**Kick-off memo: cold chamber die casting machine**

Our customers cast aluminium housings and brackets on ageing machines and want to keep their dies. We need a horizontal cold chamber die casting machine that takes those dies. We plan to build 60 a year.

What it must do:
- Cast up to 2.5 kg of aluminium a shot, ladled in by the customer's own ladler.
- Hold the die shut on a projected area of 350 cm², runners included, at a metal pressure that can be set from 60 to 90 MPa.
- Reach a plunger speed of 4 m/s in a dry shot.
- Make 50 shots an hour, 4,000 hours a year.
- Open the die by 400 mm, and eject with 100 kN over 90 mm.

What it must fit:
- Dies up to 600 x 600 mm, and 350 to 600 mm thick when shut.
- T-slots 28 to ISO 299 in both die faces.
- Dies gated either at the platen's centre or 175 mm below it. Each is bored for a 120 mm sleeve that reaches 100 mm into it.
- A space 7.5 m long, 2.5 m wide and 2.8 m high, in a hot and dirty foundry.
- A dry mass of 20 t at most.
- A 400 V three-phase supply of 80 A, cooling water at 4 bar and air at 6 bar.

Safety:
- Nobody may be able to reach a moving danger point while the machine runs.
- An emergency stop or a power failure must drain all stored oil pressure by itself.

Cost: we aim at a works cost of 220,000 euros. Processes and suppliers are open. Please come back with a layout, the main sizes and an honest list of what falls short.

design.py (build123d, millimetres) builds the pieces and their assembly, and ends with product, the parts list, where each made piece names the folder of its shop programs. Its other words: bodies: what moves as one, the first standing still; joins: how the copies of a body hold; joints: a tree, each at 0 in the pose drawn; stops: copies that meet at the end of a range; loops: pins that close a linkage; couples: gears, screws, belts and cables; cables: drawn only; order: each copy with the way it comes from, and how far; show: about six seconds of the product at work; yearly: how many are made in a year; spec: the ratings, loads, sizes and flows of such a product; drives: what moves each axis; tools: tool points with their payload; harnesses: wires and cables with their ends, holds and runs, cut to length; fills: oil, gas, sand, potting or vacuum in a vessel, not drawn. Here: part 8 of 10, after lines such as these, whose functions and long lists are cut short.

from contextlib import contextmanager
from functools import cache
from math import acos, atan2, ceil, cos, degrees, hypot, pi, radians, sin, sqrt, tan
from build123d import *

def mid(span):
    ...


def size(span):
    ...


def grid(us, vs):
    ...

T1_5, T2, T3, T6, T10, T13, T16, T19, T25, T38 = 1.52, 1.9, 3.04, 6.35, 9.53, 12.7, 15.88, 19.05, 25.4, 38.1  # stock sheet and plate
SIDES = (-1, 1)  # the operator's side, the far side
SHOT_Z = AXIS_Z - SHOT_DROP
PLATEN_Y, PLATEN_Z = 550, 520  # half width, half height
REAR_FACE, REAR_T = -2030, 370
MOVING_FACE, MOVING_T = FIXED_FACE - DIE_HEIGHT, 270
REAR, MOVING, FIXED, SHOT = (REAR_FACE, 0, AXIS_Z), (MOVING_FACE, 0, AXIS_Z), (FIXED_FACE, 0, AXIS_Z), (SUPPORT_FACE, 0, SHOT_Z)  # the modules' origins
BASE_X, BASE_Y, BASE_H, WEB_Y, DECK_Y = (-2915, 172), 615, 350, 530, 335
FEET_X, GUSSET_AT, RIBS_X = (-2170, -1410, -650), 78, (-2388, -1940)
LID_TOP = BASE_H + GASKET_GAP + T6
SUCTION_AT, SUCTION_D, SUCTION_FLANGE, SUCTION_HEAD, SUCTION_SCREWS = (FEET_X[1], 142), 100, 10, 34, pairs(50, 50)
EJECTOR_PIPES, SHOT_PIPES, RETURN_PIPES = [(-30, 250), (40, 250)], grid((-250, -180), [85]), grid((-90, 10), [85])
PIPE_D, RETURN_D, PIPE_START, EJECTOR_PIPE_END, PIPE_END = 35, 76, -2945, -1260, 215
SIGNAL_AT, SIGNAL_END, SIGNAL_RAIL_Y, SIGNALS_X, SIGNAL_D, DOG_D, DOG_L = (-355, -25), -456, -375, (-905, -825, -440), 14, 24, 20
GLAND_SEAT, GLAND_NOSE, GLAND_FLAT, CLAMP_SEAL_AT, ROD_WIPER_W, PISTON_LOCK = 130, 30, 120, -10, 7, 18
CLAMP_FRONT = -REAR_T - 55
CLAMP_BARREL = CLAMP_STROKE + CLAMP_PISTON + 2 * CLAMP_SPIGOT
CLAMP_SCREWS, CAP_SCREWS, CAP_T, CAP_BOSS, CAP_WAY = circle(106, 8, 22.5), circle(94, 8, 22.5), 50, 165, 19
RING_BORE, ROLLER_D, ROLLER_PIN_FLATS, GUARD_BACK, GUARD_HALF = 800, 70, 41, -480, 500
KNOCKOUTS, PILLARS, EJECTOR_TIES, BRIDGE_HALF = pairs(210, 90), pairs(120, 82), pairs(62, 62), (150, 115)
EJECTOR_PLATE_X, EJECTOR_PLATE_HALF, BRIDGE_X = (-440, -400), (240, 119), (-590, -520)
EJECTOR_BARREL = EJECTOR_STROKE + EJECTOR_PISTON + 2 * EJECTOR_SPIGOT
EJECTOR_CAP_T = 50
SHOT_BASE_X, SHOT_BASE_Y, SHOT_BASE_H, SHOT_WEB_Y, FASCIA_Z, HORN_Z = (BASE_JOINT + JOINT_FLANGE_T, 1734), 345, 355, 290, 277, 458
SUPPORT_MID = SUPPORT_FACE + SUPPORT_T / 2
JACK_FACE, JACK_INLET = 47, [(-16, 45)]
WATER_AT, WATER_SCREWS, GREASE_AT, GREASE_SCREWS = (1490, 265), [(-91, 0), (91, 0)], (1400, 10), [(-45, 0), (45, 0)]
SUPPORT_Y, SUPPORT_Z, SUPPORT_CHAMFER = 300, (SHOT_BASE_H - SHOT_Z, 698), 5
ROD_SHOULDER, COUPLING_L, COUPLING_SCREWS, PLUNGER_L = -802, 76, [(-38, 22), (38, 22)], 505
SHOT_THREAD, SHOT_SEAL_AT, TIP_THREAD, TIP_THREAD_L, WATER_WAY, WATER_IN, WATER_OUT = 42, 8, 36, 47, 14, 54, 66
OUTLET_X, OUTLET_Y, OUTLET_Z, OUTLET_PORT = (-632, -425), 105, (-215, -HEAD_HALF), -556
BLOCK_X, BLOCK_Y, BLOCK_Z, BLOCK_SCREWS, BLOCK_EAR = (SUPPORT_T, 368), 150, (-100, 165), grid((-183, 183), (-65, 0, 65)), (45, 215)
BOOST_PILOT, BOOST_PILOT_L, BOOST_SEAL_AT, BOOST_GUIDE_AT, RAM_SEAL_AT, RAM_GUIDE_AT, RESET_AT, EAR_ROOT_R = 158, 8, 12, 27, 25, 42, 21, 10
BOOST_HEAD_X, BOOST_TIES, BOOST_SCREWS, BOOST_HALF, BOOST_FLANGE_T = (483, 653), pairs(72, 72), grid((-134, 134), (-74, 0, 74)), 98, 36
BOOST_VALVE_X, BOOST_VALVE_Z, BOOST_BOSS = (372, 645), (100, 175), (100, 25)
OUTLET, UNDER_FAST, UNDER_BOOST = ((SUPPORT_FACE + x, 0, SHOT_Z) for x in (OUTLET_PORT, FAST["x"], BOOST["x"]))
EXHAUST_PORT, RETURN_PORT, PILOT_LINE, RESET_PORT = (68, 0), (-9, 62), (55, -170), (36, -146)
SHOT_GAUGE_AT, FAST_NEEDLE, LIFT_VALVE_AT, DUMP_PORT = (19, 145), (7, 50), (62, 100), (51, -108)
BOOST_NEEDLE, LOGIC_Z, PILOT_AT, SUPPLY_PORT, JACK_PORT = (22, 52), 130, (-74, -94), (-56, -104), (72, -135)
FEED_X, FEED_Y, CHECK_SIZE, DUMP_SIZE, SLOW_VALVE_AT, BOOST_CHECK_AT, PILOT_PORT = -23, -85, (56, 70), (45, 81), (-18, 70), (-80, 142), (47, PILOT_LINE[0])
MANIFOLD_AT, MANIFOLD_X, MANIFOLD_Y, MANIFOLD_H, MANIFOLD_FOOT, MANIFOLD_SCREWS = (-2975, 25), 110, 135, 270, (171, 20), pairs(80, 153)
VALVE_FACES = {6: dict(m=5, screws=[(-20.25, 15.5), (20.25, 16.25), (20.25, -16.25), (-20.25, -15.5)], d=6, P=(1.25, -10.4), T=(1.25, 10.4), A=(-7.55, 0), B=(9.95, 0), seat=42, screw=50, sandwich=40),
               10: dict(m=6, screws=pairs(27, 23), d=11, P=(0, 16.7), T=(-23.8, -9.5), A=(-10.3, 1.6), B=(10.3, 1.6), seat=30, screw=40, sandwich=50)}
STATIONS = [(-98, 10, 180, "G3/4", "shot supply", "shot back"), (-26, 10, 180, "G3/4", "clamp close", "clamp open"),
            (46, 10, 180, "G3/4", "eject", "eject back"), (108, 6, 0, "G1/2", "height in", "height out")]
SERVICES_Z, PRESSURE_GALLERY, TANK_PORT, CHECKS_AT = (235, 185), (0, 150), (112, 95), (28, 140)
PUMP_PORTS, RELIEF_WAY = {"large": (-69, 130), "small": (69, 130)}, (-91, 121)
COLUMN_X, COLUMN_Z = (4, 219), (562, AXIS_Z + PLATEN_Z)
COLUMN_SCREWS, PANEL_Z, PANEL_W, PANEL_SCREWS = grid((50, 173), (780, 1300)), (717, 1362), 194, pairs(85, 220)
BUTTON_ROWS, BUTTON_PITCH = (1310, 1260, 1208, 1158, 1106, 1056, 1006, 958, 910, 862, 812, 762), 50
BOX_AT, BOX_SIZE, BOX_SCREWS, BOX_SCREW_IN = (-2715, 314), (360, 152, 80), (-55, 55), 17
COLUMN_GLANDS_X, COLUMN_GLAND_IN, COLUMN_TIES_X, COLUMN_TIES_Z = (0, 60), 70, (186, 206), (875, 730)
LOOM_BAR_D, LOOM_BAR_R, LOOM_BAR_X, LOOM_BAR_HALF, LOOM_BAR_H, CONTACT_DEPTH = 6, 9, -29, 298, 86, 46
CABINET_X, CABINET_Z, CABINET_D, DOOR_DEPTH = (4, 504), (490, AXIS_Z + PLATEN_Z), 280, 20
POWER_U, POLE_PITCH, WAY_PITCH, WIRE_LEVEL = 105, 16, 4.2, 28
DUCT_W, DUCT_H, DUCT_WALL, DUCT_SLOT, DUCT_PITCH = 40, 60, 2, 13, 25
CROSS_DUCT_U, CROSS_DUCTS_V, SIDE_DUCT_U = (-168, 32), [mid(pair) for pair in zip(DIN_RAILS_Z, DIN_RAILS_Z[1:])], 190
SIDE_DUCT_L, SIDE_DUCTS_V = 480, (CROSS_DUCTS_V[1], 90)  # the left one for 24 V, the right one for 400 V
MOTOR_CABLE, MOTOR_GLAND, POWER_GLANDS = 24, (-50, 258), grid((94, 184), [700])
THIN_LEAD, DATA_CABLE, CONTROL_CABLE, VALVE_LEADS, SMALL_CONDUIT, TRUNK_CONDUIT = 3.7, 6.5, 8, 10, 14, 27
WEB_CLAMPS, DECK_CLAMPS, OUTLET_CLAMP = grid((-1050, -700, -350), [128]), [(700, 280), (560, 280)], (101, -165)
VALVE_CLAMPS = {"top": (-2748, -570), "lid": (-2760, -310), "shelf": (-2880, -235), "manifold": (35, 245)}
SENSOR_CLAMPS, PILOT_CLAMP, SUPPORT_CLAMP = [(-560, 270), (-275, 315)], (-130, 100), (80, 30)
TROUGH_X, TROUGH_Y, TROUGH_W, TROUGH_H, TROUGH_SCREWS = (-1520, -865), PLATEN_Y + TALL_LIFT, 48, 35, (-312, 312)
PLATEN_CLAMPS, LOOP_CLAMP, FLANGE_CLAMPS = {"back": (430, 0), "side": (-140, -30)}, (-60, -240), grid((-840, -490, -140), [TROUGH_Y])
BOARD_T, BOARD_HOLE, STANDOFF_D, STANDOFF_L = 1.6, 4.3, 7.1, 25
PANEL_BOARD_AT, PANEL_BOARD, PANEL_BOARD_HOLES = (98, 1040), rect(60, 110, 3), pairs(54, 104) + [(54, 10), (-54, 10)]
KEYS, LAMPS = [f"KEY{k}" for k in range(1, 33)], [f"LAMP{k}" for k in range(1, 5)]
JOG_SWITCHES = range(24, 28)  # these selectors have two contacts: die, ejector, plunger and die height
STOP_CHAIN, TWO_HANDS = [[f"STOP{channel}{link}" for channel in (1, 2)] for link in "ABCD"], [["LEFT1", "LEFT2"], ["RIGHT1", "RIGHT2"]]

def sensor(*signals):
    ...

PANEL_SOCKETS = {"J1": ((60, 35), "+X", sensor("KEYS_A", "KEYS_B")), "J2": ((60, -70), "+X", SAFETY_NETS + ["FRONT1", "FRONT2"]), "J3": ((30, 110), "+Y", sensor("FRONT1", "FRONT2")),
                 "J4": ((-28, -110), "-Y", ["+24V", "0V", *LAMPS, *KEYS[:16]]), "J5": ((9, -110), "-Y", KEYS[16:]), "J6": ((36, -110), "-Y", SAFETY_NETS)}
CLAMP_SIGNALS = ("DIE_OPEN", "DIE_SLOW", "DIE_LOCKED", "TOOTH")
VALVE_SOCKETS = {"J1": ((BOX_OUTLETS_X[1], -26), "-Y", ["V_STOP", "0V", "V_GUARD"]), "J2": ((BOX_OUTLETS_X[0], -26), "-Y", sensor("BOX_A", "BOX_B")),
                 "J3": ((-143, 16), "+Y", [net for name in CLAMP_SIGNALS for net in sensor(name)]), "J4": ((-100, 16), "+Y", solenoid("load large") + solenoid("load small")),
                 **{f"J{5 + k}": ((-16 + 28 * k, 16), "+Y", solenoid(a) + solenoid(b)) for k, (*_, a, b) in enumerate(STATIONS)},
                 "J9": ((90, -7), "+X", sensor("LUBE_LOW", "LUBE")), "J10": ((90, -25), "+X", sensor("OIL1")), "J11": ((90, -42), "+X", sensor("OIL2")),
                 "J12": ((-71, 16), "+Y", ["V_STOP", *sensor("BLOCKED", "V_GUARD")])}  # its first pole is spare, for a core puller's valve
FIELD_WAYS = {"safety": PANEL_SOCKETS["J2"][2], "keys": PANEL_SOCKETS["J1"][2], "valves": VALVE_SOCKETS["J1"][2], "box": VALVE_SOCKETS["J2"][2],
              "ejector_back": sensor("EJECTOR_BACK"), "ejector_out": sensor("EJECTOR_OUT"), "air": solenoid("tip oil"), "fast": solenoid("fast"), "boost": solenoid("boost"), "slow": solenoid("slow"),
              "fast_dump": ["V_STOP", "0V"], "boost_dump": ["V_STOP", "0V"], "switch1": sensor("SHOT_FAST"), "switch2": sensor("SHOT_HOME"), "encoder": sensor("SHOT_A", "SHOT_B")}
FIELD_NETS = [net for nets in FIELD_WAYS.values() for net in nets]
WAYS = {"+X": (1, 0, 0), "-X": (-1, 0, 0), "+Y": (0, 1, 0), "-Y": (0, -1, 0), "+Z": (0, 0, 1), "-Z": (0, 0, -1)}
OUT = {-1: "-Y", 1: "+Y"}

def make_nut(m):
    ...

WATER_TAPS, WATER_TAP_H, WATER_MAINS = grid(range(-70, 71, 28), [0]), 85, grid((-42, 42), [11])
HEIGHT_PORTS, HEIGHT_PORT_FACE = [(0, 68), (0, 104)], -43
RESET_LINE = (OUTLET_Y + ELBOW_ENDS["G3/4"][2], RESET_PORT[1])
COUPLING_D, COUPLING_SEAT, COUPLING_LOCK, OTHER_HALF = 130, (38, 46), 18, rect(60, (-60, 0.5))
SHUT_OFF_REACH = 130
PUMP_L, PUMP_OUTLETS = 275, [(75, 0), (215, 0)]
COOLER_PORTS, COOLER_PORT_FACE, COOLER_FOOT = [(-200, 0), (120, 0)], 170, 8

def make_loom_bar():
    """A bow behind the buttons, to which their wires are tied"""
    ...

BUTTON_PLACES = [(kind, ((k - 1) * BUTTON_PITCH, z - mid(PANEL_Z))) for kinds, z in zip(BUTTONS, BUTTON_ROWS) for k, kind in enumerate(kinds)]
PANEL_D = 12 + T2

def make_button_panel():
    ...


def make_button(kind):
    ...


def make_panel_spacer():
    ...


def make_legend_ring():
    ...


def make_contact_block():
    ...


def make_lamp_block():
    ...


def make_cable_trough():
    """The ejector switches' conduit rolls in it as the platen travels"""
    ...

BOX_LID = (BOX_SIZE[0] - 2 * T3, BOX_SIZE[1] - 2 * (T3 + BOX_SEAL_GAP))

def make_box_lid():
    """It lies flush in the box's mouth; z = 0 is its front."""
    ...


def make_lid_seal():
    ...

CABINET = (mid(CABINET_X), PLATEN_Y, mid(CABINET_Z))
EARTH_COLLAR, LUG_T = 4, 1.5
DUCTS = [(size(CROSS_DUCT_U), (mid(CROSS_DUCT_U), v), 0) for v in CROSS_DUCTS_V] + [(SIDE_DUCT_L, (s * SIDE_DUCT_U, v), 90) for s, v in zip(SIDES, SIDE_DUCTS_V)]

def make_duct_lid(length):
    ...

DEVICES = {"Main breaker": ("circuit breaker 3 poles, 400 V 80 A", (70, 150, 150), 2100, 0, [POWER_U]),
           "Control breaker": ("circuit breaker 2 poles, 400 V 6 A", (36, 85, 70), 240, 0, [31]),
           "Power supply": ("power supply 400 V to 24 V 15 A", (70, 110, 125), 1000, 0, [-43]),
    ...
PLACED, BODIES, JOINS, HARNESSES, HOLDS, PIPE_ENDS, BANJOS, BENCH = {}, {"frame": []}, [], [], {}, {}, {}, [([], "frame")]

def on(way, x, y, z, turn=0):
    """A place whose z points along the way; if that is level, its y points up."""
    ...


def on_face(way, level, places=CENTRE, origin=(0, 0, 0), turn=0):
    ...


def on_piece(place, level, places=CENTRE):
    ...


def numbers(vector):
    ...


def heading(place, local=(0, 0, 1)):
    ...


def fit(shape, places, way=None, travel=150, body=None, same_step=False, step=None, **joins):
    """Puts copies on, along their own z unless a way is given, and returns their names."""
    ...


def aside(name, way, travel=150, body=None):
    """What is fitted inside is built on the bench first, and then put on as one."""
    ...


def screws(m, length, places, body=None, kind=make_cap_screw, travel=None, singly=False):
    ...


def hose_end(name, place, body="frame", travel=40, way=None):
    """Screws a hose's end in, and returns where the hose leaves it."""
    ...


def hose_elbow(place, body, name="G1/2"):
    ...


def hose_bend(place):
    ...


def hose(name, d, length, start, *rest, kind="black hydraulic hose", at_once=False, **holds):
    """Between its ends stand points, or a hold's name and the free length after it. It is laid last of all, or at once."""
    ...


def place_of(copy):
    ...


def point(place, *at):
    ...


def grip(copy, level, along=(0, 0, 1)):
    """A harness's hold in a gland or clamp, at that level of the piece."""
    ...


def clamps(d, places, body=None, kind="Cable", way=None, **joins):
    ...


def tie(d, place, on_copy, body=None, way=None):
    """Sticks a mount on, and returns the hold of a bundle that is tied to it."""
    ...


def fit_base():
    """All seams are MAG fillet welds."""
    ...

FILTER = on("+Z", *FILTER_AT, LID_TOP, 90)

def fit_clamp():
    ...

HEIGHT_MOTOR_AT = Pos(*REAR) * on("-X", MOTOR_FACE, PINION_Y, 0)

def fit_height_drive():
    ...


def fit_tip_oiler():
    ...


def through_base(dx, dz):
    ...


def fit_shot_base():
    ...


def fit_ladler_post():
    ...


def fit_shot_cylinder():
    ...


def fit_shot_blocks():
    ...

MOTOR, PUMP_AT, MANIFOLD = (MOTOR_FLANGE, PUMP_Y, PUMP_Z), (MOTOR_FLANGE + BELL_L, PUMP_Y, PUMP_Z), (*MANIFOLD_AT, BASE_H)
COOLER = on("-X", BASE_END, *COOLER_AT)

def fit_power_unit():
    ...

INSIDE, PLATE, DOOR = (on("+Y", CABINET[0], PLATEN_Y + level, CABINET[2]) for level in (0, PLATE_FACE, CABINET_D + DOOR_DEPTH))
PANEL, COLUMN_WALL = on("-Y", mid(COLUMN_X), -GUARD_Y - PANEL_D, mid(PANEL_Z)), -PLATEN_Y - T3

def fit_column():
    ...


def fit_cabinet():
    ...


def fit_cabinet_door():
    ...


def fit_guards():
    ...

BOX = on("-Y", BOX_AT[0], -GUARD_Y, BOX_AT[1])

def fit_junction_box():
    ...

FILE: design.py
def fit_hoses():
    ports = [(name, thread, (y, z)) for y, _, _, thread, *names in STATIONS for name, z in zip(names, SERVICES_Z)] + [("tank", "G1", TANK_PORT)]
    left = {name: hose_end(thread, on_face("-X", -MANIFOLD_X, [at], MANIFOLD)) for name, thread, at in ports}
    far = {name: hose_bend(*on_face("+Y", MANIFOLD_Y, [at], MANIFOLD, turn)) for (name, at), turn in zip(PUMP_PORTS.items(), (-100, -65))}  # they dive under the tie bar
    rear, unit = "rear platen", "shot unit"
    # Tank, pump, manifold, cooler, filter
    hose("suction", 60, 515, hose_end("G2", on_face("+Y", WEB_Y + SUCTION_HEAD, [SUCTION_AT])), (-1440, 875, 200), hose_end("G2", on_face("+X", PUMP_L, origin=PUMP_AT)), kind="black suction hose")
    for name, length, at, k in zip(("small", "large"), (1750, 1980), PUMP_OUTLETS, (0, 60)):
        hose(f"{name} pump", 36, length, hose_end("G1", on_face("+Z", 85, [at], PUMP_AT)), (-2300, 900 + k, 590), (-2850 - k, 830 + k, 490), (-2955 - k, 520, 370), far[name])
    outlet, inlet = (hose_end("G1", place) for place in on_piece(COOLER, COOLER_PORT_FACE, COOLER_PORTS))
    hose("cooler", 36, 570, left["tank"], (-3310, 160, 300), inlet)
    hose("filter", 36, 900, outlet, (-3300, 460, 280), (-3060, 290, 400), hose_end("G1", FILTER * on("+Y", 0, 68, 32)))
    # Clamp cylinder and height motor
    hose("clamp close", 28, 1100, left["clamp close"], (-3400, -15, 550), (-3620, -10, 720), hose_end("G3/4", on_face("-X", CLAMP_FRONT - CLAMP_BARREL - CAP_BOSS, origin=REAR), rear))
    gland = hose_elbow(*on_face("+Y", GLAND_FLAT, [((CLAMP_FRONT - REAR_T) / 2, 0)], REAR), rear, "G3/4")
    on_cap, = clamps(28, on_face("+Y", 110, [(CLAMP_FRONT - CLAMP_BARREL - CAP_T / 2, 0)], REAR, 180), rear)
    hose("clamp open", 28, 1625, left["clamp open"], (-3460, 50, 525), (-3750, 100, 720), (-3440, 130, 945), "cap", 612, gland, cap=on_cap)
    for name, length, place, k in zip(("height out", "height in"), (1260, 1160), on_face("-Y", HEIGHT_PORT_FACE, HEIGHT_PORTS, turn=180), (0, 36)):
        hose(name, 18, length, left[name], (-3240 + k, 80, 640), (-3200 + k, -130, 730), (-2900, -250 + k, 790), (-2640 - k, -340 + k, 850), hose_elbow(HEIGHT_MOTOR_AT * place, rear))
    # From the manifold to the pipes in the base, and on to ejector and shot unit
    for name, length, at in zip(("eject", "eject back", "shot supply", "shot back"), (690, 545, 820, 700), EJECTOR_PIPES + SHOT_PIPES):
        _, y, z = left[name]["at"]
        hose(name, 28, length, left[name], (-3100 - length / 4, (y + at[0]) / 2, (z + at[1]) / 2), hose_end("G3/4", on_face("-X", PIPE_START, [at])))
    ejector_ports = {"ejector cap": (BRIDGE_X[0] - EJECTOR_BARREL - EJECTOR_CAP_T / 2, -80, 1400), "ejector gland": (BRIDGE_X[1] - 47, -BRIDGE_HALF[1], 1115)}
    for at, (name, (x, z, length)) in zip(EJECTOR_PIPES, ejector_ports.items()):
        hose(name, 24, length, PIPE_ENDS[at], (-900, at[0], 300), (MOVING_FACE + x + 60, at[0] / 2, 560), hose_end("G3/4", on_face("-Z", z, [(x, 0)], MOVING), "moving platen"))
    under = lambda name, at, origin: hose_end(name, on_face("-Z", BLOCK_Z[0], [at], origin), unit)
    rod_side = lambda name, at: hose_end(name, on_face("-Z", OUTLET_Z[0], [at], OUTLET), unit, way=[[0, 0, -100], [0, 600, 0]])
    supply, back, dump, exhaust = (PIPE_ENDS[at] for at in SHOT_PIPES + RETURN_PIPES)
    hose("shot block", 30, 2190, supply, (1000, -200, 260), (1500, -150, 200), (1900, -135, 265), (2000, -125, 320), (2075, -115, 435), under("G3/4", SUPPLY_PORT, UNDER_BOOST))
    hose("shot head", 30, 1190, back, (700, -160, 170), (980, -10, 260), rod_side("G3/4", RETURN_PORT))
    hose("shot exhaust", 60, 1230, exhaust, (930, 5, 70), rod_side("G2", EXHAUST_PORT))
    hose("shot return", 60, 2080, dump, (1200, -85, 70), (1700, -85, 240), (1930, -105, 430), under("G2", DUMP_PORT, UNDER_FAST), kind="white hydraulic hose")
    lift = hose_end("G1/4", on_face("+X", JACK_FACE, JACK_INLET, (SUPPORT_MID, 0, T19)))
    hose("jack", 10, 920, lift, (1850, -70, 190), (1950, -70, 220), (2085, -60, 220), (2180, -90, 295), (2240, -120, 445), under("G1/4", JACK_PORT, UNDER_BOOST))
    hose("pilot", 14, 730, hose_end("G1/4", on_face("+X", OUTLET_X[1], [PILOT_LINE], SHOT), unit), (SUPPORT_MID, PILOT_LINE[0], SHOT_Z + PILOT_LINE[1]), (1860, PILOT_LINE[0], 570),
         under("G1/4", PILOT_PORT, UNDER_FAST))
    hose("intensifier return", 28, 965, hose_elbow(*on_face("+Y", OUTLET_Y, [RESET_PORT], OUTLET, 180), unit, "G3/4"), (SUPPORT_MID, RESET_LINE[0], SHOT_Z + RESET_LINE[1]),
         (1930, RESET_LINE[0], 580), hose_elbow(*on_face("+Y", BOOST_HALF, [(BLOCK_X[1] + RESET_AT, 0)], SHOT, -90), unit, "G3/4"))
    # Cooling water for the plunger, in loops on the far side
    taps = [hose_end("G1/8", place) for place in on_piece(Pos(*WATER_AT, SHOT_BASE_H), WATER_TAP_H, WATER_TAPS[2:4])]
    hose("water in", 10, 1510, taps[0], (1380, 270, 660), (1050, 200, 660), (830, 50, 570), hose_end("G1/8", on_face("-Z", -COUPLING_D / 2, [(ROD_SHOULDER - WATER_IN, 0)], SHOT), "shot piston"), kind="black water hose")
    hose("water out", 10, 1380, taps[1], (1400, 300, 720), (950, 430, 740), hose_end("G1/8", on_face("+Y", COUPLING_D / 2, [(ROD_SHOULDER - WATER_OUT, 0)], SHOT), "shot piston"), kind="black water hose")


# ======================================================================== wiring
STANDS_OUT = {"ferrule": 5, "ring M8": 11, "plug": 10}  # where a wire's free length starts
AMPS = {"DC": 11, "VALVES": 8, "V_STOP": 7, "V_BACK": 4, "V_GUARD": 4, "+24V": 1, "LUBE": 1.7}
PHASES = ("brown", "black", "grey")


def free_length(start, points, end, dressed):
    """From one end or hold to the next: in an easy curve, or bent by hand at the points."""
    def leaving(node, toward):
        at = Vector(node["at"])
        if "out" in node:
            return at + Vector(node["out"]) * STANDS_OUT.get(node.get("by", "plug"), 0), Vector(node["out"])
        return at, Vector(node["along"]) * (1 if (Vector(toward) - at).dot(Vector(node["along"])) >= 0 else -1)

    (a, out), (b, back) = leaving(start, [*points, end["at"]][0]), leaving(end, [start["at"], *points][-1])
    way = [a, *map(Vector, points), b]
    if dressed:  # its bends cut the corners
        along = Wire.make_polygon(way, close=False).length
        return round(along - (along - (b - a).length) / 4)
    return round(Edge.make_spline(way, [out, -back]).length + 0.4)


def measured(run, nodes):
    """Adds the free lengths that a run doesn't state."""
    via = run["via"] if isinstance(run, dict) else run
    marks, full = [k for k, q in enumerate(via) if isinstance(q, str)], []
    for a, b in zip(marks, marks[1:]):
        points = [list(q) for q in via[a + 1:b] if not isinstance(q, int)]
        full += [via[a], via[a + 1] if isinstance(via[a + 1], int) else free_length(nodes[via[a]], points, nodes[via[b]], "dressed" in run), *points]
    return {**run, "via": full + via[-1:]} if isinstance(run, dict) else full + via[-1:]


def harness(name, ends, holds, runs, **contents):
    """It is laid at once, unless another step is named."""
    HARNESSES.append({"name": name, "after": BENCH[-1][0][-1]["put"][0], "holds": holds, "runs": [measured(run, ends | holds) for run in runs], **contents,
                      "ends": {key: {word: v for word, v in end.items() if word != "at" or "board" not in end} for key, end in ends.items()}})


def wire_end(copy, by, at, out, row=(1, 0, 0), **more):
    """Given in the piece's own frame."""
    place = place_of(copy)
    return {"on": copy, "by": by, "at": point(place, *at), "out": heading(place, out), "row": heading(place, row), **more}


def lead(copy, at=(0, 0, 38), way="+Z"):
    """A unit's own cable; as it stands, that of an M18 switch."""
    return {"on": copy, "by": "lead", "at": point(place_of(copy), *at), "out": heading(place_of(copy), WAYS[way])}


def socket(board, ref):
    """A pluggable terminal, into which the cores are screwed once their cable is through its gland."""
    at, way, _ = (PANEL_SOCKETS if board == "Panel" else VALVE_SOCKETS)[ref]
    place = place_of(f"{board} board-1")
    return {"board": f"{board} board-1", "ref": ref, "at": point(place, *at, BOARD_T + 4), "out": heading(place, WAYS[way]), "keyed": "coding pins, and the socket's number", "fitted_in_place": True}


def terminals(copy, way, offset=0, pitch=WAY_PITCH):
    """A row of a rail device's terminals, numbered from the right: on top, underneath, or on its left side."""
    w, h, _ = DEVICES[copy.rsplit("-", 1)[0]][1]
    at, row = ((-w / 2, offset), (0, -1, 0)) if way == "-X" else ((offset, WAYS[way][1] * h / 2), (-1, 0, 0))
    return wire_end(copy, "ferrule", (*at, WIRE_LEVEL), WAYS[way], row, pitch=pitch)


def signal_ways(first, count, way):
    return terminals("Signal terminals-1", way, WAY_PITCH * ((len(FIELD_NETS) - count) / 2 - first))


def field_ways(name):
    before = list(FIELD_WAYS)[:list(FIELD_WAYS).index(name)]
    return signal_ways(sum(len(FIELD_WAYS[other]) for other in before), len(FIELD_WAYS[name]), "-Y")


def lug(stud, out):
    return {"on": stud, "by": "ring M8", "at": point(place_of(stud), 0, 0, EARTH_COLLAR), "out": list(WAYS[out]), "row": heading(place_of(stud))}


def breakout(at, along):
    return {"at": list(at), "along": list(along)}


def conduit_end(gland):
    return breakout(numbers(Vector(gland["at"]) + Vector(gland["along"]) * 30), gland["along"])


def cable(kind, d, start, end, nets, amps=0.05, first=(1, 1), colours=None):
    """Its cores take the pins of each end in turn, from the first."""
    colours = colours or ("brown", "blue", "black", "white", "grey", "pink", "violet", "red", "orange", "green")
    return {"kind": f"{len(nets)}x{kind} cable", "d": d, "from": start, "to": end,
            "cores": [[net, str(first[0] + k), str(first[1] + k), colour, 0 if net == "PE" else amps] for k, (net, colour) in enumerate(zip(nets, colours))]}


def numbered(word, holds):
    return {f"{word}{k}": hold for k, hold in enumerate(holds, 1)}


def on_plate(u, v, level=WIRE_LEVEL):
    return point(PLATE, u, v, level)


def phases(stage, start, end, amps):
    return [[f"{stage}L{k}", f"{start}.{k}", f"{end}.{k}", f"25 mm2 {colour} 600 V", amps] for k, colour in enumerate(PHASES, 1)]


def earth_nut(stud):
    fit(make_nut(8), place_of(f"Earth stud-{stud}") * Pos(0, 0, EARTH_COLLAR + LUG_T), travel=15)

def wire_power():
    """Mains, main switch, breaker, contactor, soft starter, motor. The mounting plate is wired on the bench"""
    bench, built_in = HOLDS["plate"][-1]["tie"], {"after": HOLDS["wall"]["tie"]}
    poles = lambda copy, way, offset=0: terminals(f"{copy}-1", way, offset, POLE_PITCH)
    strips = [{"by": "strip", "at": [*at, CABINET_Z[0] + 20], "along": [0, 0, 1]} for at in POWER_GLANDS]
    colours, earth = (*PHASES, "green-yellow"), "16 mm2 green-yellow"
    harness("Mains", {"works": {"by": "open", "at": [POWER_GLANDS[0][0], 1100, MOTOR_CABLE / 2 + 1], "out": [0, -1, 0]}, "strip": strips[0], "switch": poles("Isolator", "-Y"),
                      "earth": poles("Earth terminals", "-Y", POLE_PITCH / 2)}, {"gland": HOLDS["power"][0]},
            [["works", "gland", "strip", "switch"], ["strip", "earth"]],
            wires=phases("", "strip", "switch", 69) + [["PE", "strip.4", "earth.1", "25 mm2 green-yellow"]],
            cables=[cable("25 black", MOTOR_CABLE, "works", "strip", ["L1", "L2", "L3", "PE"], 69, colours=colours)])
    foot, head = (SIDE_DUCTS_V[1] + s * (SIDE_DUCT_L / 2 - 25) for s in SIDES)
    harness("Feeder", {"switch": poles("Isolator", "+Y"), "earth": poles("Earth terminals", "+Y"), "breaker": poles("Main breaker", "+Y"),
                       "stud": lug("Earth stud-2", "-Y") | built_in, "supply": terminals("Power supply-1", "+Y", -20)},
            {"foot": breakout(on_plate(SIDE_DUCT_U, foot), (0, 0, 1)), "head": breakout(on_plate(SIDE_DUCT_U, head), (0, 0, 1)), **numbered("tie", HOLDS["plate"])},
            [["switch", "foot"], ["earth", on_plate(160, -215), "foot"], {"via": ["foot", "head"], "in": f"Wiring duct {SIDE_DUCT_L}-2"},
             ["head", on_plate(SIDE_DUCT_U, 400), on_plate(148, 455), "breaker"], ["head", on_plate(220, 410), "stud"],
             ["head", on_plate(180, 370, 10), "tie1", "tie2", "supply"]],
            wires=phases("1", "switch", "breaker", 69) + [["PE", "earth.1", "stud.1", earth], ["PE", "earth.2", "supply.1", "2.5 mm2 green-yellow"]], after=bench)
    for stage, (upper, lower) in enumerate((("Main breaker", "Contactor"), ("Contactor", "Soft starter"), ("Soft starter", "Power terminals")), 2):
        harness(f"Links to {lower.lower()}", {"upper": poles(upper, "-Y"), "lower": poles(lower, "+Y", POLE_PITCH / 2 * (stage == 4))}, {},
                [["upper", "lower"]], wires=phases(stage, "upper", "lower", 67), after=bench)
    pair = lambda stage: [[f"{stage}L{k}", f"a.{k}", f"b.{k}", "2.5 mm2 black 600 V", 1] for k in (1, 2)]
    harness("Control tap", {"a": wire_end("Main breaker-1", "ferrule", (POLE_PITCH / 2, -75, 70), (0, -1, 0), (-1, 0, 0), pitch=POLE_PITCH), "b": poles("Control breaker", "-Y")}, {},
            [["a", on_plate(85, 205, 62), on_plate(52, 235, 35), "b"]], wires=pair(2), after=bench)
    harness("Control mains", {"a": poles("Control breaker", "+Y"), "b": terminals("Power supply-1", "+Y", 10, 10)}, {}, [["a", on_plate(10, 412), "b"]], wires=pair(5), after=bench)
    nets, held = ["4L1", "4L2", "4L3", "PE"], numbered("c", clamps(MOTOR_CABLE, on_face("+Y", WEB_Y, WEB_CLAMPS, turn=180)))
    harness("Pump motor", {"motor": lead("Pump motor-1", (-200, *MOTOR_GLAND), "+X"), "strip": strips[1], "terminals": poles("Power terminals", "-Y")},
            {"g1": grip("Power gland-1", 13), **held, "g2": HOLDS["power"][1]},
            [["motor", 83, "g1", 1610, (-1950, 800, 300), (-1650, 700, 30), (-1350, 660, 30), "c1", 355, "c2", 355, "c3", 800, (60, 700, 200), "g2", "strip", "terminals"]],
            wires=phases(4, "strip", "terminals", 67) + [["PE", "strip.4", "terminals.4", "25 mm2 green-yellow"]], cables=[cable("25 black", MOTOR_CABLE, "motor", "strip", nets, 67, colours=colours)])
    harness("Base earth", {"terminal": poles("Earth terminals", "-Y", -POLE_PITCH / 2), "stud": lug("Earth stud-1", "+Z")}, {"gland": HOLDS["cabinet", "earth"]},
            [["terminal", on_plate(95, -425, 18), on_plate(45, -440, 30), "gland", 225, (245, 630, 370), (225, 600, 333), "stud"]], wires=[["PE", "terminal.1", "stud.1", earth]])
    earth_nut(1)
    earth_nut(2)


# The 24 V terminals of the cabinet's devices: copy, side, offset, the cross duct that serves them, nets
CONTROL_TERMINALS = {
    "supply": ("Power supply-1", "-Y", 0, 0, ["DC", "0V"]),
    "fuse": ("Circuit protector-1", "-Y", 0, 0, ["DC", "0V", "+24V", "VALVES"]),
    "stop_in": ("Safety relay-1", "+Y", 0, 0, ["+24V", "VALVES", "PUMP_ON", "READY", *STOP_CHAIN[0]]),
    "stop_out": ("Safety relay-1", "-Y", 0, 1, ["0V", "V_STOP", "COIL", "STOP_OK", *STOP_CHAIN[3]]),
    "back_guard": ("Safety relay-2", "-Y", 0, 1, sensor("V_STOP", "V_BACK")),
    "front_guard": ("Safety relay-3", "-Y", 0, 1, sensor("V_BACK", "V_GUARD", "FRONT1", "FRONT2", "GUARD_OK")),
    "amplifier": ("Valve amplifier-1", "-Y", 0, 0, ["V_GUARD", "0V", "SLOW_SET", "SLOW"]),
    "hands": ("Two hand relay-1", "-Y", 0, 1, sensor(*TWO_HANDS[0], *TWO_HANDS[1], "START")),
    "contactor": ("Contactor-1", "-X", -55, 1, ["COIL", "0V", "RESET", "READY"]),
    "starter": ("Soft starter-1", "-X", 60, 1, sensor("PUMP_RUN", "PUMP_OK")),
    "logic": ("Controller-1", "+Y", 44, 1, sensor("STOP_OK", "GUARD_OK", "START", "PUMP_OK", "PUMP_ON", "PUMP_RUN", "RESET")),
    "ports": ("Controller-1", "-Y", 44, 2, ["KEYS_A", "KEYS_B", "BOX_A", "BOX_B", "SCREEN_A", "SCREEN_B"]),
    "field": ("Controller-1", "-Y", -56, 2, ["EJECTOR_BACK", "EJECTOR_OUT", "V_GUARD", "TIP_OIL", "FAST", "BOOST", "SLOW_SET", "SHOT_FAST", "SHOT_HOME", "SHOT_A", "SHOT_B"]),
}
BUSES = ("KEYS", "BOX", "SCREEN")


def control_wires(rows):
    """+24V and 0V fan out from the distribution block; each other net goes from its first terminal to the others. Data go in screened pairs."""
    pins, wires = {}, []
    for end, nets in rows.items():
        for k, net in enumerate(nets, 1):
            if net:
                pins.setdefault(net, []).append((end, k))
    pairs_of = [(bus, pins.pop(f"{bus}_A"), pins.pop(f"{bus}_B")) for bus in BUSES]
    for net, source, colour in (("+24V", "plus", "blue"), ("0V", "minus", "white")):
        for k, (end, pin) in enumerate(pins.pop(net), 1):
            square, amps = (2.5, AMPS["DC"]) if end == "supply" else (1.5, 7 if net == "0V" else 2.5) if end in ("fuse", "strip1") else (0.75, 0.5)
            wires.append([net, f"{source}.{k}", f"{end}.{pin}", f"{square} mm2 {colour} flex", amps])
    for net, ((start, first), *others) in pins.items():
        amps = AMPS.get(net, 1.25 if net in ("FAST", "BOOST", "SLOW") else 0.1)
        wires += [[net, f"{start}.{first}", f"{end}.{pin}", f"{2.5 if net == 'DC' else 1.5 if net in AMPS else 0.5} mm2 blue flex", amps] for end, pin in others]
    return {"wires": wires, "cables": [cable("0.25 grey screened twisted", 3.2, a, b, [f"{bus}_A", f"{bus}_B"], first=(i, k)) for bus, ((a, i), (b, k)), _ in pairs_of]}


def wire_cabinet():
    """One loom, in three cross ducts and the left upright one"""
    fed = [net if net not in FIELD_NETS[:k] else None for k, net in enumerate(FIELD_NETS)]
    groups = {f"strip{k}": (first, fed[first:first + 15]) for k, first in enumerate(range(0, len(fed), 15), 1)}
    served = {name: (terminals(*row[:3]), row[3]) for name, row in CONTROL_TERMINALS.items()} | {name: (signal_ways(first, len(nets), "+Y"), 2) for name, (first, nets) in groups.items()}
    served |= {"plus": (terminals("Supply terminals-1", "+Y"), 0), "minus": (terminals("Supply terminals-1", "-Y"), 1), "guard_in": (terminals("Safety relay-2", "+Y"), 0)}
    built_in, hung = {"after": HOLDS["wall"]["tie"]}, {"after": "Hinge pin-2"}
    ends = {name: end for name, (end, _) in served.items()} | {
        "door_switch": lead("Door switch-2") | built_in, "fan": lead("Filter fan-1", (-45, 59.5, -40), "+Y") | built_in,
        "screen": wire_end("Touch screen-1", "ferrule", (-90, -99, -22), (0, -1, 0), pitch=WAY_PITCH, **hung),
        "stop": wire_end("Contact block-1", "ferrule", (0, 18, 34), (0, 1, 0), pitch=7, **hung)}
    holds, runs = {f"side{k}": breakout(on_plate(-SIDE_DUCT_U, v), (0, 0, 1)) for k, v in enumerate(CROSS_DUCTS_V)}, []
    slots = [mid(CROSS_DUCT_U) + DUCT_PITCH * k for k in range(-3, 4)]
    for duct, v in enumerate(CROSS_DUCTS_V):
        branches = sorted((min(slots[:5] if name in groups else slots, key=lambda u: abs(CABINET[0] - u - end["at"][0])), name) for name, (end, by) in served.items() if by == duct)
        forks = sorted({u for u, _ in branches[:-1]})
        taps = numbered(f"tap{duct}", [breakout(on_plate(u, v), (-1, 0, 0)) for u in forks])
        for u, name in branches:
            (x, _, high), (sideways, _, up) = ends[name]["at"], ends[name]["out"]
            way = [on_plate(46, v), on_plate(46, high - CABINET[2])] if sideways else [on_plate(u, v), on_plate(u, v - up * (DUCT_W / 2 + 4))][u in forks:1 + (abs(CABINET[0] - u - x) > 1)]
            runs.append({"via": [list(taps)[forks.index(u) if u in forks else -1], *way, name], "dressed": True})
        holds |= taps
        runs.append({"via": [f"side{duct}", *sorted(taps)], "in": f"Wiring duct {size(CROSS_DUCT_U)}-{duct + 1}"})
    holds |= {**numbered("roof", [hold | built_in for hold in HOLDS["roof"]]), "wall": HOLDS["wall"] | built_in, "leaf": HOLDS["leaf"] | hung}
    runs += [{"via": ["side0", "side1", "side2"], "in": f"Wiring duct {SIDE_DUCT_L}-1"}, ["door_switch", "roof1", "roof2", "roof3", on_plate(-SIDE_DUCT_U, 420, 130), on_plate(-SIDE_DUCT_U, 290), "side0"],
             ["side2", on_plate(-200, -275, 70), "fan"], {"via": ["side2", on_plate(-205, -290, 90), on_plate(-232, -270, 180), "wall", 340, (465, 790, 920), "leaf"], "cover": "spiral"},
             ["leaf", (415, 826, 1130), "screen"], ["leaf", (420, 822, 1105), "stop"]]
    rows = {name: row[4] for name, row in CONTROL_TERMINALS.items()} | {name: nets for name, (_, nets) in groups.items()}
    contents = control_wires(rows | {"fan": sensor(), "screen": sensor("SCREEN_A", "SCREEN_B"), "stop": stop_contacts(0)})
    contents["cables"].append(cable("0.25 black", 4.8, "door_switch", "guard_in", sensor("BACK1", "BACK2")))
    harness("Cabinet loom", ends, holds, runs, after=HOLDS["plate"][-1]["tie"], **contents)
    harness("Door earth", {"wall": lug("Earth stud-3", "+Z") | hung, "door": lug("Earth stud-4", "-Z")}, {}, [["wall", 230, (455, 795, 1230), "door"]],
            wires=[["PE", "wall.1", "door.1", "6 mm2 green-yellow flex"]], after="Door seal-1")
    earth_nut(3)


def stop_contacts(k):
    """The two break contacts of the chain's first, second or third emergency stop."""
    return [net for pair in zip(STOP_CHAIN[k], STOP_CHAIN[k + 1]) for net in pair]


def wire_column():
    """Two cables leave the column's foot and cross the base to the cabinet."""
    wall = lambda d, x, z: tie(d, on("-Y", x, COLUMN_WALL, z, -90), "Column back-1", way=[[0, -10, 0], [mid(COLUMN_X) - x, 0, 25], [0, -200, 0]])
    kinds = (("0.34 black", CONTROL_CABLE), ("0.34 black screened twisted", DATA_CABLE))
    for name, ref, (kind, d), gland, x, s in zip(("safety", "keys"), ("J2", "J1"), kinds, HOLDS["column"], COLUMN_TIES_X, SIDES):
        ties = numbered("tie", [wall(d, x, z) for z in COLUMN_TIES_Z])
        harness(f"Column {name}", {"board": socket("Panel", ref), "cabinet": field_ways(name)}, {**ties, "foot": gland, "end": HOLDS["end", name], "gland": HOLDS["cabinet", name]},
                [["board", (200, -575 + 10 * s, socket("Panel", ref)["at"][2] - 35), *ties, "foot", (120 + 22 * s, -650, 380), (85 + 15 * s, -635, 300), *through_base(5 * s, 0), "end", "gland", "cabinet"]],
                cables=[cable(kind, d, "board", "cabinet", FIELD_WAYS[name], 0.2)])
    harness("Front door switch", {"switch": lead("Door switch-1"), "board": socket("Panel", "J3")}, {"tie": wall(4.8, PANEL_BOARD_AT[0] + 30, 1260)}, [["switch", "tie", "board"]],
            cables=[cable("0.25 black", 4.8, "switch", "board", PANEL_SOCKETS["J3"][2])])


def wire_buttons():
    """A loom down the bow, with a branch to each block and a service loop at the foot. +24V and 0V are looped from block to block"""
    keys, lamps, stops, hands, count = iter(KEYS), iter(LAMPS), iter((1, 2)), iter(TWO_HANDS), {"Contact block": 1, "Lamp block": 0}
    ends = {ref: socket("Panel", ref) | {"fitted_in_place": False} for ref in ("J4", "J5", "J6")}
    last = {net: f"{ref}.{k}" for ref in ends for k, net in enumerate(PANEL_SOCKETS[ref][2], 1)}
    rows, wires, runs, holds = {}, [], [], {}
    for k, (kind, _) in enumerate(BUTTON_PLACES):
        block_name = "Lamp block" if kind == "W" else "Contact block"
        count[block_name] += 1
        ends[f"b{k}"] = wire_end(f"{block_name}-{count[block_name]}", "ferrule", (0, 0, CONTACT_DEPTH), (0, 0, 1), pitch=7)
        rows[k] = ["0V", next(lamps)] if kind == "W" else stop_contacts(next(stops)) if kind == "E" else next(hands) if kind == "M" else ["+24V", *[next(keys) for _ in range(1 + (k in JOG_SWITCHES))]]
    for k in reversed(rows):
        for pin, net in enumerate(rows[k], 1):
            if net in last:
                wires.append([net, last[net], f"b{k}.{pin}", f"0.25 mm2 {'white' if net == '0V' else 'blue'} flex", 0.2 if net in sensor() else 0.02])
            last[net] = f"b{k}.{pin}"
    row_of = lambda pin: int(pin[1:].split(".")[0]) // 3 if pin[0] == "b" else len(BUTTON_ROWS)
    for row, span in enumerate(zip(BUTTON_ROWS, BUTTON_ROWS[1:])):
        across = 1.2 * 1.45 * sqrt(sum(row_of(b) <= row <= row_of(a) for _, a, b, *_ in wires))
        holds[f"tie{row}"] = {"tie": "Loom bar-1", "at": point(PANEL, LOOM_BAR_X + (LOOM_BAR_D + across) / 2 + 0.5, mid(span) - mid(PANEL_Z), -T2 - LOOM_BAR_H), "along": [0, 0, 1]}
    spine = list(holds)
    runs = [[spine[min(k // 3, len(spine) - 1)], f"b{k}"] for k in rows] + [spine, {"via": [spine[-1], (96, -640, 700), (100, -605, 660), (102, -570, 700), "wall"], "cover": "spiral"}]
    harness("Button loom", ends, holds | {"wall": HOLDS["loom"]}, runs + [["wall", 112, ref] for ref in ("J4", "J5", "J6")], wires=wires)


def fit_button_panel():
    HOLDS["loom"] = tie(13.4, on("-Y", PANEL_BOARD_AT[0], COLUMN_WALL, 845, 90), "Column back-1")
    with aside("button panel", "-Y"):
        face = fit(make_button_panel(), PANEL * Rot(0, 180, 0))
        fit(make_panel_spacer(), on_piece(PANEL, -PANEL_D, PANEL_SCREWS), "+Y", weld=face)
        fit(make_loom_bar(), PANEL * on("-Z", LOOM_BAR_X, 0, -T2), weld=face)
        fit(make_legend_ring(), on_piece(PANEL, 0, [at for kind, at in BUTTON_PLACES if kind in "ME"]))
        for kind in "SWGRME":
            fit(make_button(kind), on_piece(PANEL, 1 if kind in "ME" else 0, [at for k, at in BUTTON_PLACES if k == kind]))
        for shape, lamp in ((make_contact_block(), False), (make_lamp_block(), True)):
            fit(shape, [PANEL * on("-Z", *at, -T2) for kind, at in BUTTON_PLACES if (kind == "W") == lamp])
        wire_buttons()
    screws(5, 20, on_piece(PANEL, 0, PANEL_SCREWS))


def wire_manifold():
    """Each valve's two leads share a gland. They pass under the tie bar as one bundle, and climb the manifold's front."""
    top, spine = BASE_H + MANIFOLD_H, MANIFOLD_AT[0]
    low = clamps(SMALL_CONDUIT, [on("+Z", *VALVE_CLAMPS[name], z, turn) for name, z, turn in (("top", BASE_H, 90), ("lid", LID_TOP, 110), ("shelf", BASE_H, 180))])
    holds = {"join": breakout((-2742, -690, 440), (-0.3, 1, -0.5)), **numbered("c", low), "fork": breakout((-2965, -215, 500), (0, 0.3, 1)),
             "front": clamps(SMALL_CONDUIT, on_face("-Y", -MANIFOLD_Y, [VALVE_CLAMPS["manifold"]], MANIFOLD, 90))[0]}
    ends, runs, cables, stations = {}, [], [], []
    for k, gland in enumerate(HOLDS["box", "+Y"][1:]):
        ref, fork = f"J{4 + k}", f"station{k}" if k else "fork"
        if k:
            y, nominal, turn, *_ = STATIONS[k - 1]
            valve = ("Shot line valve-1", "Main valve-1", "Main valve-2", "Height valve-1")[k - 1]
            coils = [lead(valve, (s * 56, 0, 90), "-X" if s > 0 else "+X") if nominal == 10 else lead(valve, (s * 40, 0, 66), "-X" if s > 0 else "+X") for s in SIDES]
            holds[fork] = breakout((spine, MANIFOLD_AT[1] + y - 40, top + 142), (0, 1, 0))
            stations.append(fork)
        else:
            coils = [lead(f"Relief valve-{n}", (0, 46, 44), "+Y") for n in (2, 1)]
        ends[ref], holds[f"gland{k}"] = socket("Valve", ref), gland
        x = gland["at"][0]
        runs.append([ref, f"gland{k}", (x + (-2742 - x) * 0.35, -755, 462), "join"])
        for n, end in enumerate(coils):
            ends[f"coil{k}{n}"] = end
            runs.append([fork, *([] if k else [((end["at"][0] - 2965) / 2, -185, 568)]), f"coil{k}{n}"])
            cables.append(cable("0.34 white flex", THIN_LEAD, f"coil{k}{n}", ref, VALVE_SOCKETS[ref][2][2 * n:2 * n + 2], 1.25 if k else 0.9, (1, 2 * n + 1)))
    ends |= {"J12": socket("Valve", "J12"), "shut_off": lead("Guard valve-1", (SHUT_OFF_REACH, 0, VALVE_FACES[10]["sandwich"] / 2), "+X")}
    runs += [["J12", "gland0"], ["station2", (spine - 130, -38, top + 150), (spine - 175, -20, top + 70), "shut_off"]]
    cables.append(cable("0.25 white flex", THIN_LEAD, "shut_off", "J12", VALVE_SOCKETS["J12"][2][1:], 0.35, (1, 2)))
    harness("Manifold", ends, holds, runs + [{"via": ["join", "c1", "c2", "c3", "fork", "front", (spine + 18, -160, top + 90), *stations], "cover": "ties"}], cables=cables)


def wire_clamp_end():
    """What rides on the rear platen hangs in loops that allow for the die height."""
    body, side = "rear platen", HOLDS["box", "+X"]
    harness("Lubricator", {"pump": lead("Lubricator-1", (-93, -12, 83), "-Y"), "board": socket("Valve", "J9")}, {"gland": side[0]},
            [["pump", 800, (-2270, -660, 480), (-2330, -700, 280), "gland", "board"]], cables=[cable("0.5 black flex", DATA_CABLE, "pump", "board", VALVE_SOCKETS["J9"][2], AMPS["LUBE"])])
    for k, length in ((1, 690), (2, 740)):
        harness(f"Oil switch {k}", {"switch": lead(f"Oil switch-{k}", (0, 40, 22), "+Y"), "board": socket("Valve", f"J{9 + k}")}, {"gland": side[k]},
                [["switch", length, (-2255, -610 - 8 * k, 535), (-2255, -680 - 8 * k, 425), (-2380, -760 - 8 * k, 260), "gland", "board"]],
                cables=[cable("0.5 white flex", DATA_CABLE, "switch", "board", sensor(f"OIL{k}"))])
    switches = dict(zip(CLAMP_SIGNALS, [*(lead(f"Proximity switch-{k}") for k in range(5, 8)), lead("Tooth sensor-1")]))
    guard = numbered("guard", [tie(3.3, *on_face("-X", GUARD_BACK, [(y, 185)], REAR), "Gear guard-1", body) for y in (440, 150, -130, -400)])
    face = SIGNAL_RAIL_Y - T6
    rail = numbered("rail", [tie(d, *on_face("-Y", face, [at], REAR, turn), "Signal rail-1", body) for d, at, turn in ((5.6, (-600, 10), 180), (5.6, (-770, 10), 180), (8, (-860, -50), -90))])
    harness("Clamp sensors", switches | {"board": socket("Valve", "J3")}, {**guard, **rail, **numbered("c", HOLDS["clamp sensors"]), "gland": HOLDS["box", "+Y"][0]},
            [["TOOTH", (-2480, 570, 1050), *guard, (-2550, -430, 1030), "rail1"], ["gland", "board"],
             {"via": ["rail1", "rail2", "rail3", 645, (-2960, -315, 640), "c2", (-2951, -380, 235), "c1", (-2930, -700, 440), "gland"], "cover": "ties"},
             ["DIE_LOCKED", (-2495, -440, 918), (-2570, -430, 940), "rail1"], ["DIE_OPEN", (-2910, -425, 950), "rail3"], ["DIE_SLOW", (-2870, -425, 950), "rail3"]],
            cables=[cable("0.25 white flex", 3.3, name, "board", sensor(name), first=(1, 3 * k + 1)) for k, name in enumerate(CLAMP_SIGNALS)])
    # Two conduits drop from the box, join, and follow the tank's end and the far girder to the cabinet
    held, names = numbered("c", HOLDS["trunk"] + [HOLDS["end", "trunk"]]), {"box": "J2", "valves": "J1"}
    ends = {ref: socket("Valve", ref) for ref in names.values()} | {name: field_ways(name) for name in names}
    holds = {**held, "join": breakout((-2990, -450, 40), (0.6, 1, -0.2)), "fork": breakout((330, 650, 330), (0, 0, 1))}
    runs = [{"via": ["join", *list(held)[:3], (-2940, 640, 36), *list(held)[3:5], (RIBS_X[1], BASE_Y + 35, 190), *list(held)[5:], "fork"], "cover": "conduit 20"}]
    for k, ((name, ref), gland) in enumerate(zip(names.items(), HOLDS["box", "-Y"])):
        holds |= {f"outlet{k}": gland, f"cuff{k}": conduit_end(gland), f"inlet{k}": HOLDS["cabinet", name]}
        runs += [[ref, f"outlet{k}", f"cuff{k}"], ["fork", f"inlet{k}", name],
                 {"via": [f"cuff{k}", (-2930, -750 - 30 * k, 12), (-3260 - 40 * k, -660, 12), (-3150, -520, 50 + 60 * k), "join"], "cover": "conduit 12"}]
    harness("Trunk", ends, holds, runs, cables=[cable("0.34 black screened twisted", DATA_CABLE, "J2", "box", FIELD_WAYS["box"], 0.4), cable("1.5 black", CONTROL_CABLE, "J1", "valves", FIELD_WAYS["valves"], 6)])


def wire_ejector():
    """The two switches' leads roll in a U of conduit beside the moving platen"""
    names, body = ("ejector_back", "ejector_out"), "moving platen"
    trough = Pos(mid(TROUGH_X), TROUGH_Y, BASE_H)
    fit(make_cable_trough(), trough, [[0, 0, 70], [0, 400, 0]])
    screws(6, 16, on_piece(trough, T2, grid(TROUGH_SCREWS, [0])))
    holds = {"back": clamps(CONTROL_CABLE, on_face("-X", -MOVING_T, [PLATEN_CLAMPS["back"]], MOVING), body)[0],
             "side": clamps(CONTROL_CABLE, on_face("+Y", PLATEN_Y, [PLATEN_CLAMPS["side"]], MOVING, 30), body)[0],
             "arm": clamps(SMALL_CONDUIT, on_face("+Y", PLATEN_Y, [LOOP_CLAMP], MOVING), body, "Tall")[0],
             **numbered("c", clamps(SMALL_CONDUIT, on_face("+Z", BASE_H, FLANGE_CLAMPS))), "gland": HOLDS["cabinet", "ejector"], "cuff": conduit_end(HOLDS["cabinet", "ejector"])}
    ends = {f"{name}_switch": lead(f"Proximity switch-{k}") for k, name in enumerate(names, 3)} | {name: field_ways(name) for name in names}
    harness("Ejector switches", ends, holds, [*[[f"{name}_switch", "back"] for name in names], ["back", (-700, 568, 938), "side", (-440, 580, 780), "arm"],
                                              {"via": ["arm", 1060, (-1080, TROUGH_Y, 535), "c1", "c2", "c3", (-20, 635, 385), (200, 665, 385), "cuff"], "cover": "conduit 10"},
                                              ["cuff", "gland"], *[["gland", name] for name in names]],
            cables=[cable("0.25 black flex", THIN_LEAD, f"{name}_switch", name, FIELD_WAYS[name]) for name in names])


def wire_shot_end():
    """The sensors' leads meet beside the barrel and cross the deck; the valves' follow the far side. Both have slack for the shot height."""
    body = "shot unit"
    sensors = {"switch1": lead("Proximity switch-1"), "switch2": lead("Proximity switch-2"), "encoder": lead("Stroke encoder-1", (-28, 0, 25), "-X")}
    held = clamps(CONTROL_CABLE, on_face("-Y", -OUTLET_Y, [OUTLET_CLAMP], OUTLET, 180), body) + clamps(CONTROL_CABLE, on_face("+Z", SHOT_BASE_H, DECK_CLAMPS, turn=180))
    harness("Shot sensors", sensors | {f"{name}_in": field_ways(name) for name in sensors},
            {"fork": breakout((1338, -170, 728), (-0.4, 0, -1)), **numbered("c", held), "gland": HOLDS["cabinet", "shot sensors"]},
            [*[[name, length, "fork"] for name, length in zip(sensors, (215, 280, 215))], ["fork", 240, "c1", 820, (960, -120, 580), (900, 100, 380), "c2", "c3", (480, 400, 370), (478, 570, 370), "gland"],
             *[["gland", f"{name}_in"] for name in sensors]], cables=[cable("0.25 white flex", THIN_LEAD, name, f"{name}_in", FIELD_WAYS[name]) for name in sensors])
    valves = {"fast": lead("Pilot valve-1", (-55, -14, 72), "-Y"), "boost": lead("Pilot valve-2", (-40, 0, 66), "+X"), "slow": lead("Slow shot valve-1", (0, 46, 44), "+Y"),
              "fast_dump": lead("Dump valve-1", (0, 40, 34), "+Y"), "boost_dump": lead("Dump valve-2", (0, 40, 34), "+Y")}
    holds = {"block": clamps(CONTROL_CABLE, on_face("+Z", BOOST_VALVE_Z[1], [PILOT_CLAMP], UNDER_BOOST, 90), body)[0],
             "support": clamps(VALVE_LEADS, on_face("+Y", SUPPORT_Y, [SUPPORT_CLAMP], SHOT, -90), body)[0], **numbered("c", HOLDS["fascia"]),
             "fork": breakout((458, 530, 335), (-0.3, 1, 0.4)), "gland": HOLDS["cabinet", "shot valves"], "dump_gland": HOLDS["cabinet", "dump valves"]}
    harness("Shot valves", valves | {f"{name}_out": field_ways(name) for name in valves}, holds,
            [["fast", "block"], ["boost", (2100, -60, 1002), "block", (1900, 270, 960), (1730, 320, 890), "support"],
             ["slow", (1780, 260, 925), "support"], ["boost_dump", "block"], ["fast_dump", (1860, 240, 1130), (1750, 320, 960), "support"],
             {"via": ["support", 900, (1790, 380, 560), (1800, 420, 340), (1640, 385, 300), "c1", "c2", "c3", "fork"], "cover": "ties"},
             ["fork", "gland"], ["fork", "dump_gland"], *[["dump_gland" if "dump" in name else "gland", f"{name}_out"] for name in valves]],
            cables=[cable("0.34 white flex", THIN_LEAD, name, f"{name}_out", FIELD_WAYS[name], 0.35 if "dump" in name else 1.25) for name in valves])
    harness("Oiler solenoid", {"coil": lead("Air unit-1", (43, -45, 42), "+Z"), "cabinet": field_ways("air")}, {"gland": HOLDS["cabinet", "air"]}, [["coil", "gland", "cabinet"]],
            cables=[cable("0.75 black", DATA_CABLE, "coil", "cabinet", FIELD_WAYS["air"], 0.1)])


def fit_lids():
    for k, (length, at, turn) in enumerate(DUCTS):
        fit(make_duct_lid(length), PLATE * on("+Z", *at, DUCT_H, turn), travel=20, snap=[f"Wiring duct {length}-{k % len(CROSS_DUCTS_V) + 1}"])
    w, h, depth = BOX_SIZE
    with aside("box lid", "-Y"):
        lid = fit(make_box_lid(), BOX * Pos(0, 0, depth) * Rot(0, 180, 0))
        for s in SIDES:
            fit(make_lid_seal(), BOX * on(OUT[s], 0, s * BOX_LID[1] / 2, depth - 15), glue=lid)
    for s, way in zip(SIDES, ("-X", "+X")):
        screws(5, 8, [BOX * q for q in on_face(way, s * w / 2, grid(BOX_SCREWS, [depth - BOX_SCREW_IN]))])


def fit_machine():
    for stage in (fit_base, fit_shot_base, fit_shot_cylinder, fit_shot_blocks, fit_clamp, fit_height_drive, fit_power_unit, fit_tip_oiler, fit_ladler_post, fit_hoses,
                  fit_column, fit_cabinet, wire_ejector, fit_guards, fit_junction_box, wire_power, wire_column, wire_manifold, wire_clamp_end, wire_shot_end,
                  fit_lids, fit_cabinet_door, wire_cabinet, fit_button_panel):
        stage()


if __name__ == "__main__":
    fit_machine()
    assembly = Compound(children=[
        *PLACED["Tank floor"],  # Tank floor
        *PLACED["Base sole"],  # Base sole
        *PLACED["Front web"],  # Front web
        *PLACED["Base top"],  # Base top
        *PLACED["Base rib"],  # Base rib
        *PLACED["Base gusset"],  # Base gusset
        *PLACED["Guide tab"],  # Guide tab
        *PLACED["Guide strut"],  # Guide strut
        *PLACED["Low guide"],  # Low guide
        *PLACED["Back web"],  # Back web
        *PLACED["Rating plate"],  # Rating plate
        *PLACED["Baffle"],  # Baffle
        *PLACED["Tank wall"],  # Tank wall
        *PLACED["Scrap tray"],  # Scrap tray
        *PLACED["Bulkhead"],  # Bulkhead
        *PLACED["Cable pipe"],  # Cable pipe
        *PLACED["Base end"],  # Base end
        *PLACED["Joint pad"],  # Joint pad
        *PLACED["Earth stud"],  # Earth stud
        *PLACED["Tank end"],  # Tank end
        *PLACED["Ejector pipe"],  # Ejector pipe
        *PLACED["Shot pipe"],  # Shot pipe
        *PLACED["Return pipe"],  # Return pipe
        *PLACED["Manifold shelf"],  # Manifold shelf
        *PLACED["Pump shelf"],  # Pump shelf
        *PLACED["Motor pad"],  # Motor pad
        *PLACED["Weld clamp 27"],  # Weld clamp 27
        *PLACED["Weld clamp 8"],  # Weld clamp 8
        *PLACED["Edge bush"],  # Edge bush
        *PLACED["Nut M24"],  # Nut M24
        *PLACED["Bolt M24x60"],  # Bolt M24x60
        *PLACED["Hose end 26"],  # Hose end 26
        *PLACED["Hose end 60"],  # Hose end 60
        *PLACED["Cover gasket"],  # Cover gasket
        *PLACED["Tank cover"],  # Tank cover
        *PLACED["Sunk screw M8x20"],  # Sunk screw M8x20
        *PLACED["Level gauge"],  # Level gauge
        *PLACED["Level glass"],  # Level glass
        *PLACED["Hollow screw"],  # Hollow screw
        *PLACED["Screw plug 26"],  # Screw plug 26
        *PLACED["Suction strainer"],  # Suction strainer
        *PLACED["Cap screw M8x20"],  # Cap screw M8x20
        *PLACED["Return diffuser"],  # Return diffuser
        *PLACED["Lid gasket"],  # Lid gasket
        *PLACED["Tank lid"],  # Tank lid
        *PLACED["Filler neck"],  # Filler neck
        *PLACED["Return filter"],  # Return filter
        *PLACED["Cap screw M8x16"],  # Cap screw M8x16
        *PLACED["Breather"],  # Breather
        *PLACED["Slide rail"],  # Slide rail
        *PLACED["Slide strip"],  # Slide strip
        *PLACED["Cap screw M8x60"],  # Cap screw M8x60
        *PLACED["Rear way"],  # Rear way
        *PLACED["Cap screw M12x35"],  # Cap screw M12x35
        *PLACED["Cap screw M12x55"],  # Cap screw M12x55
        *PLACED["Guide roller"],  # Guide roller
        *PLACED["Fixed platen"],  # Fixed platen
        *PLACED["Cap screw M24x130"],  # Cap screw M24x130
        *PLACED["Platen dowel"],  # Platen dowel
        *PLACED["Shot sole"],  # Shot sole
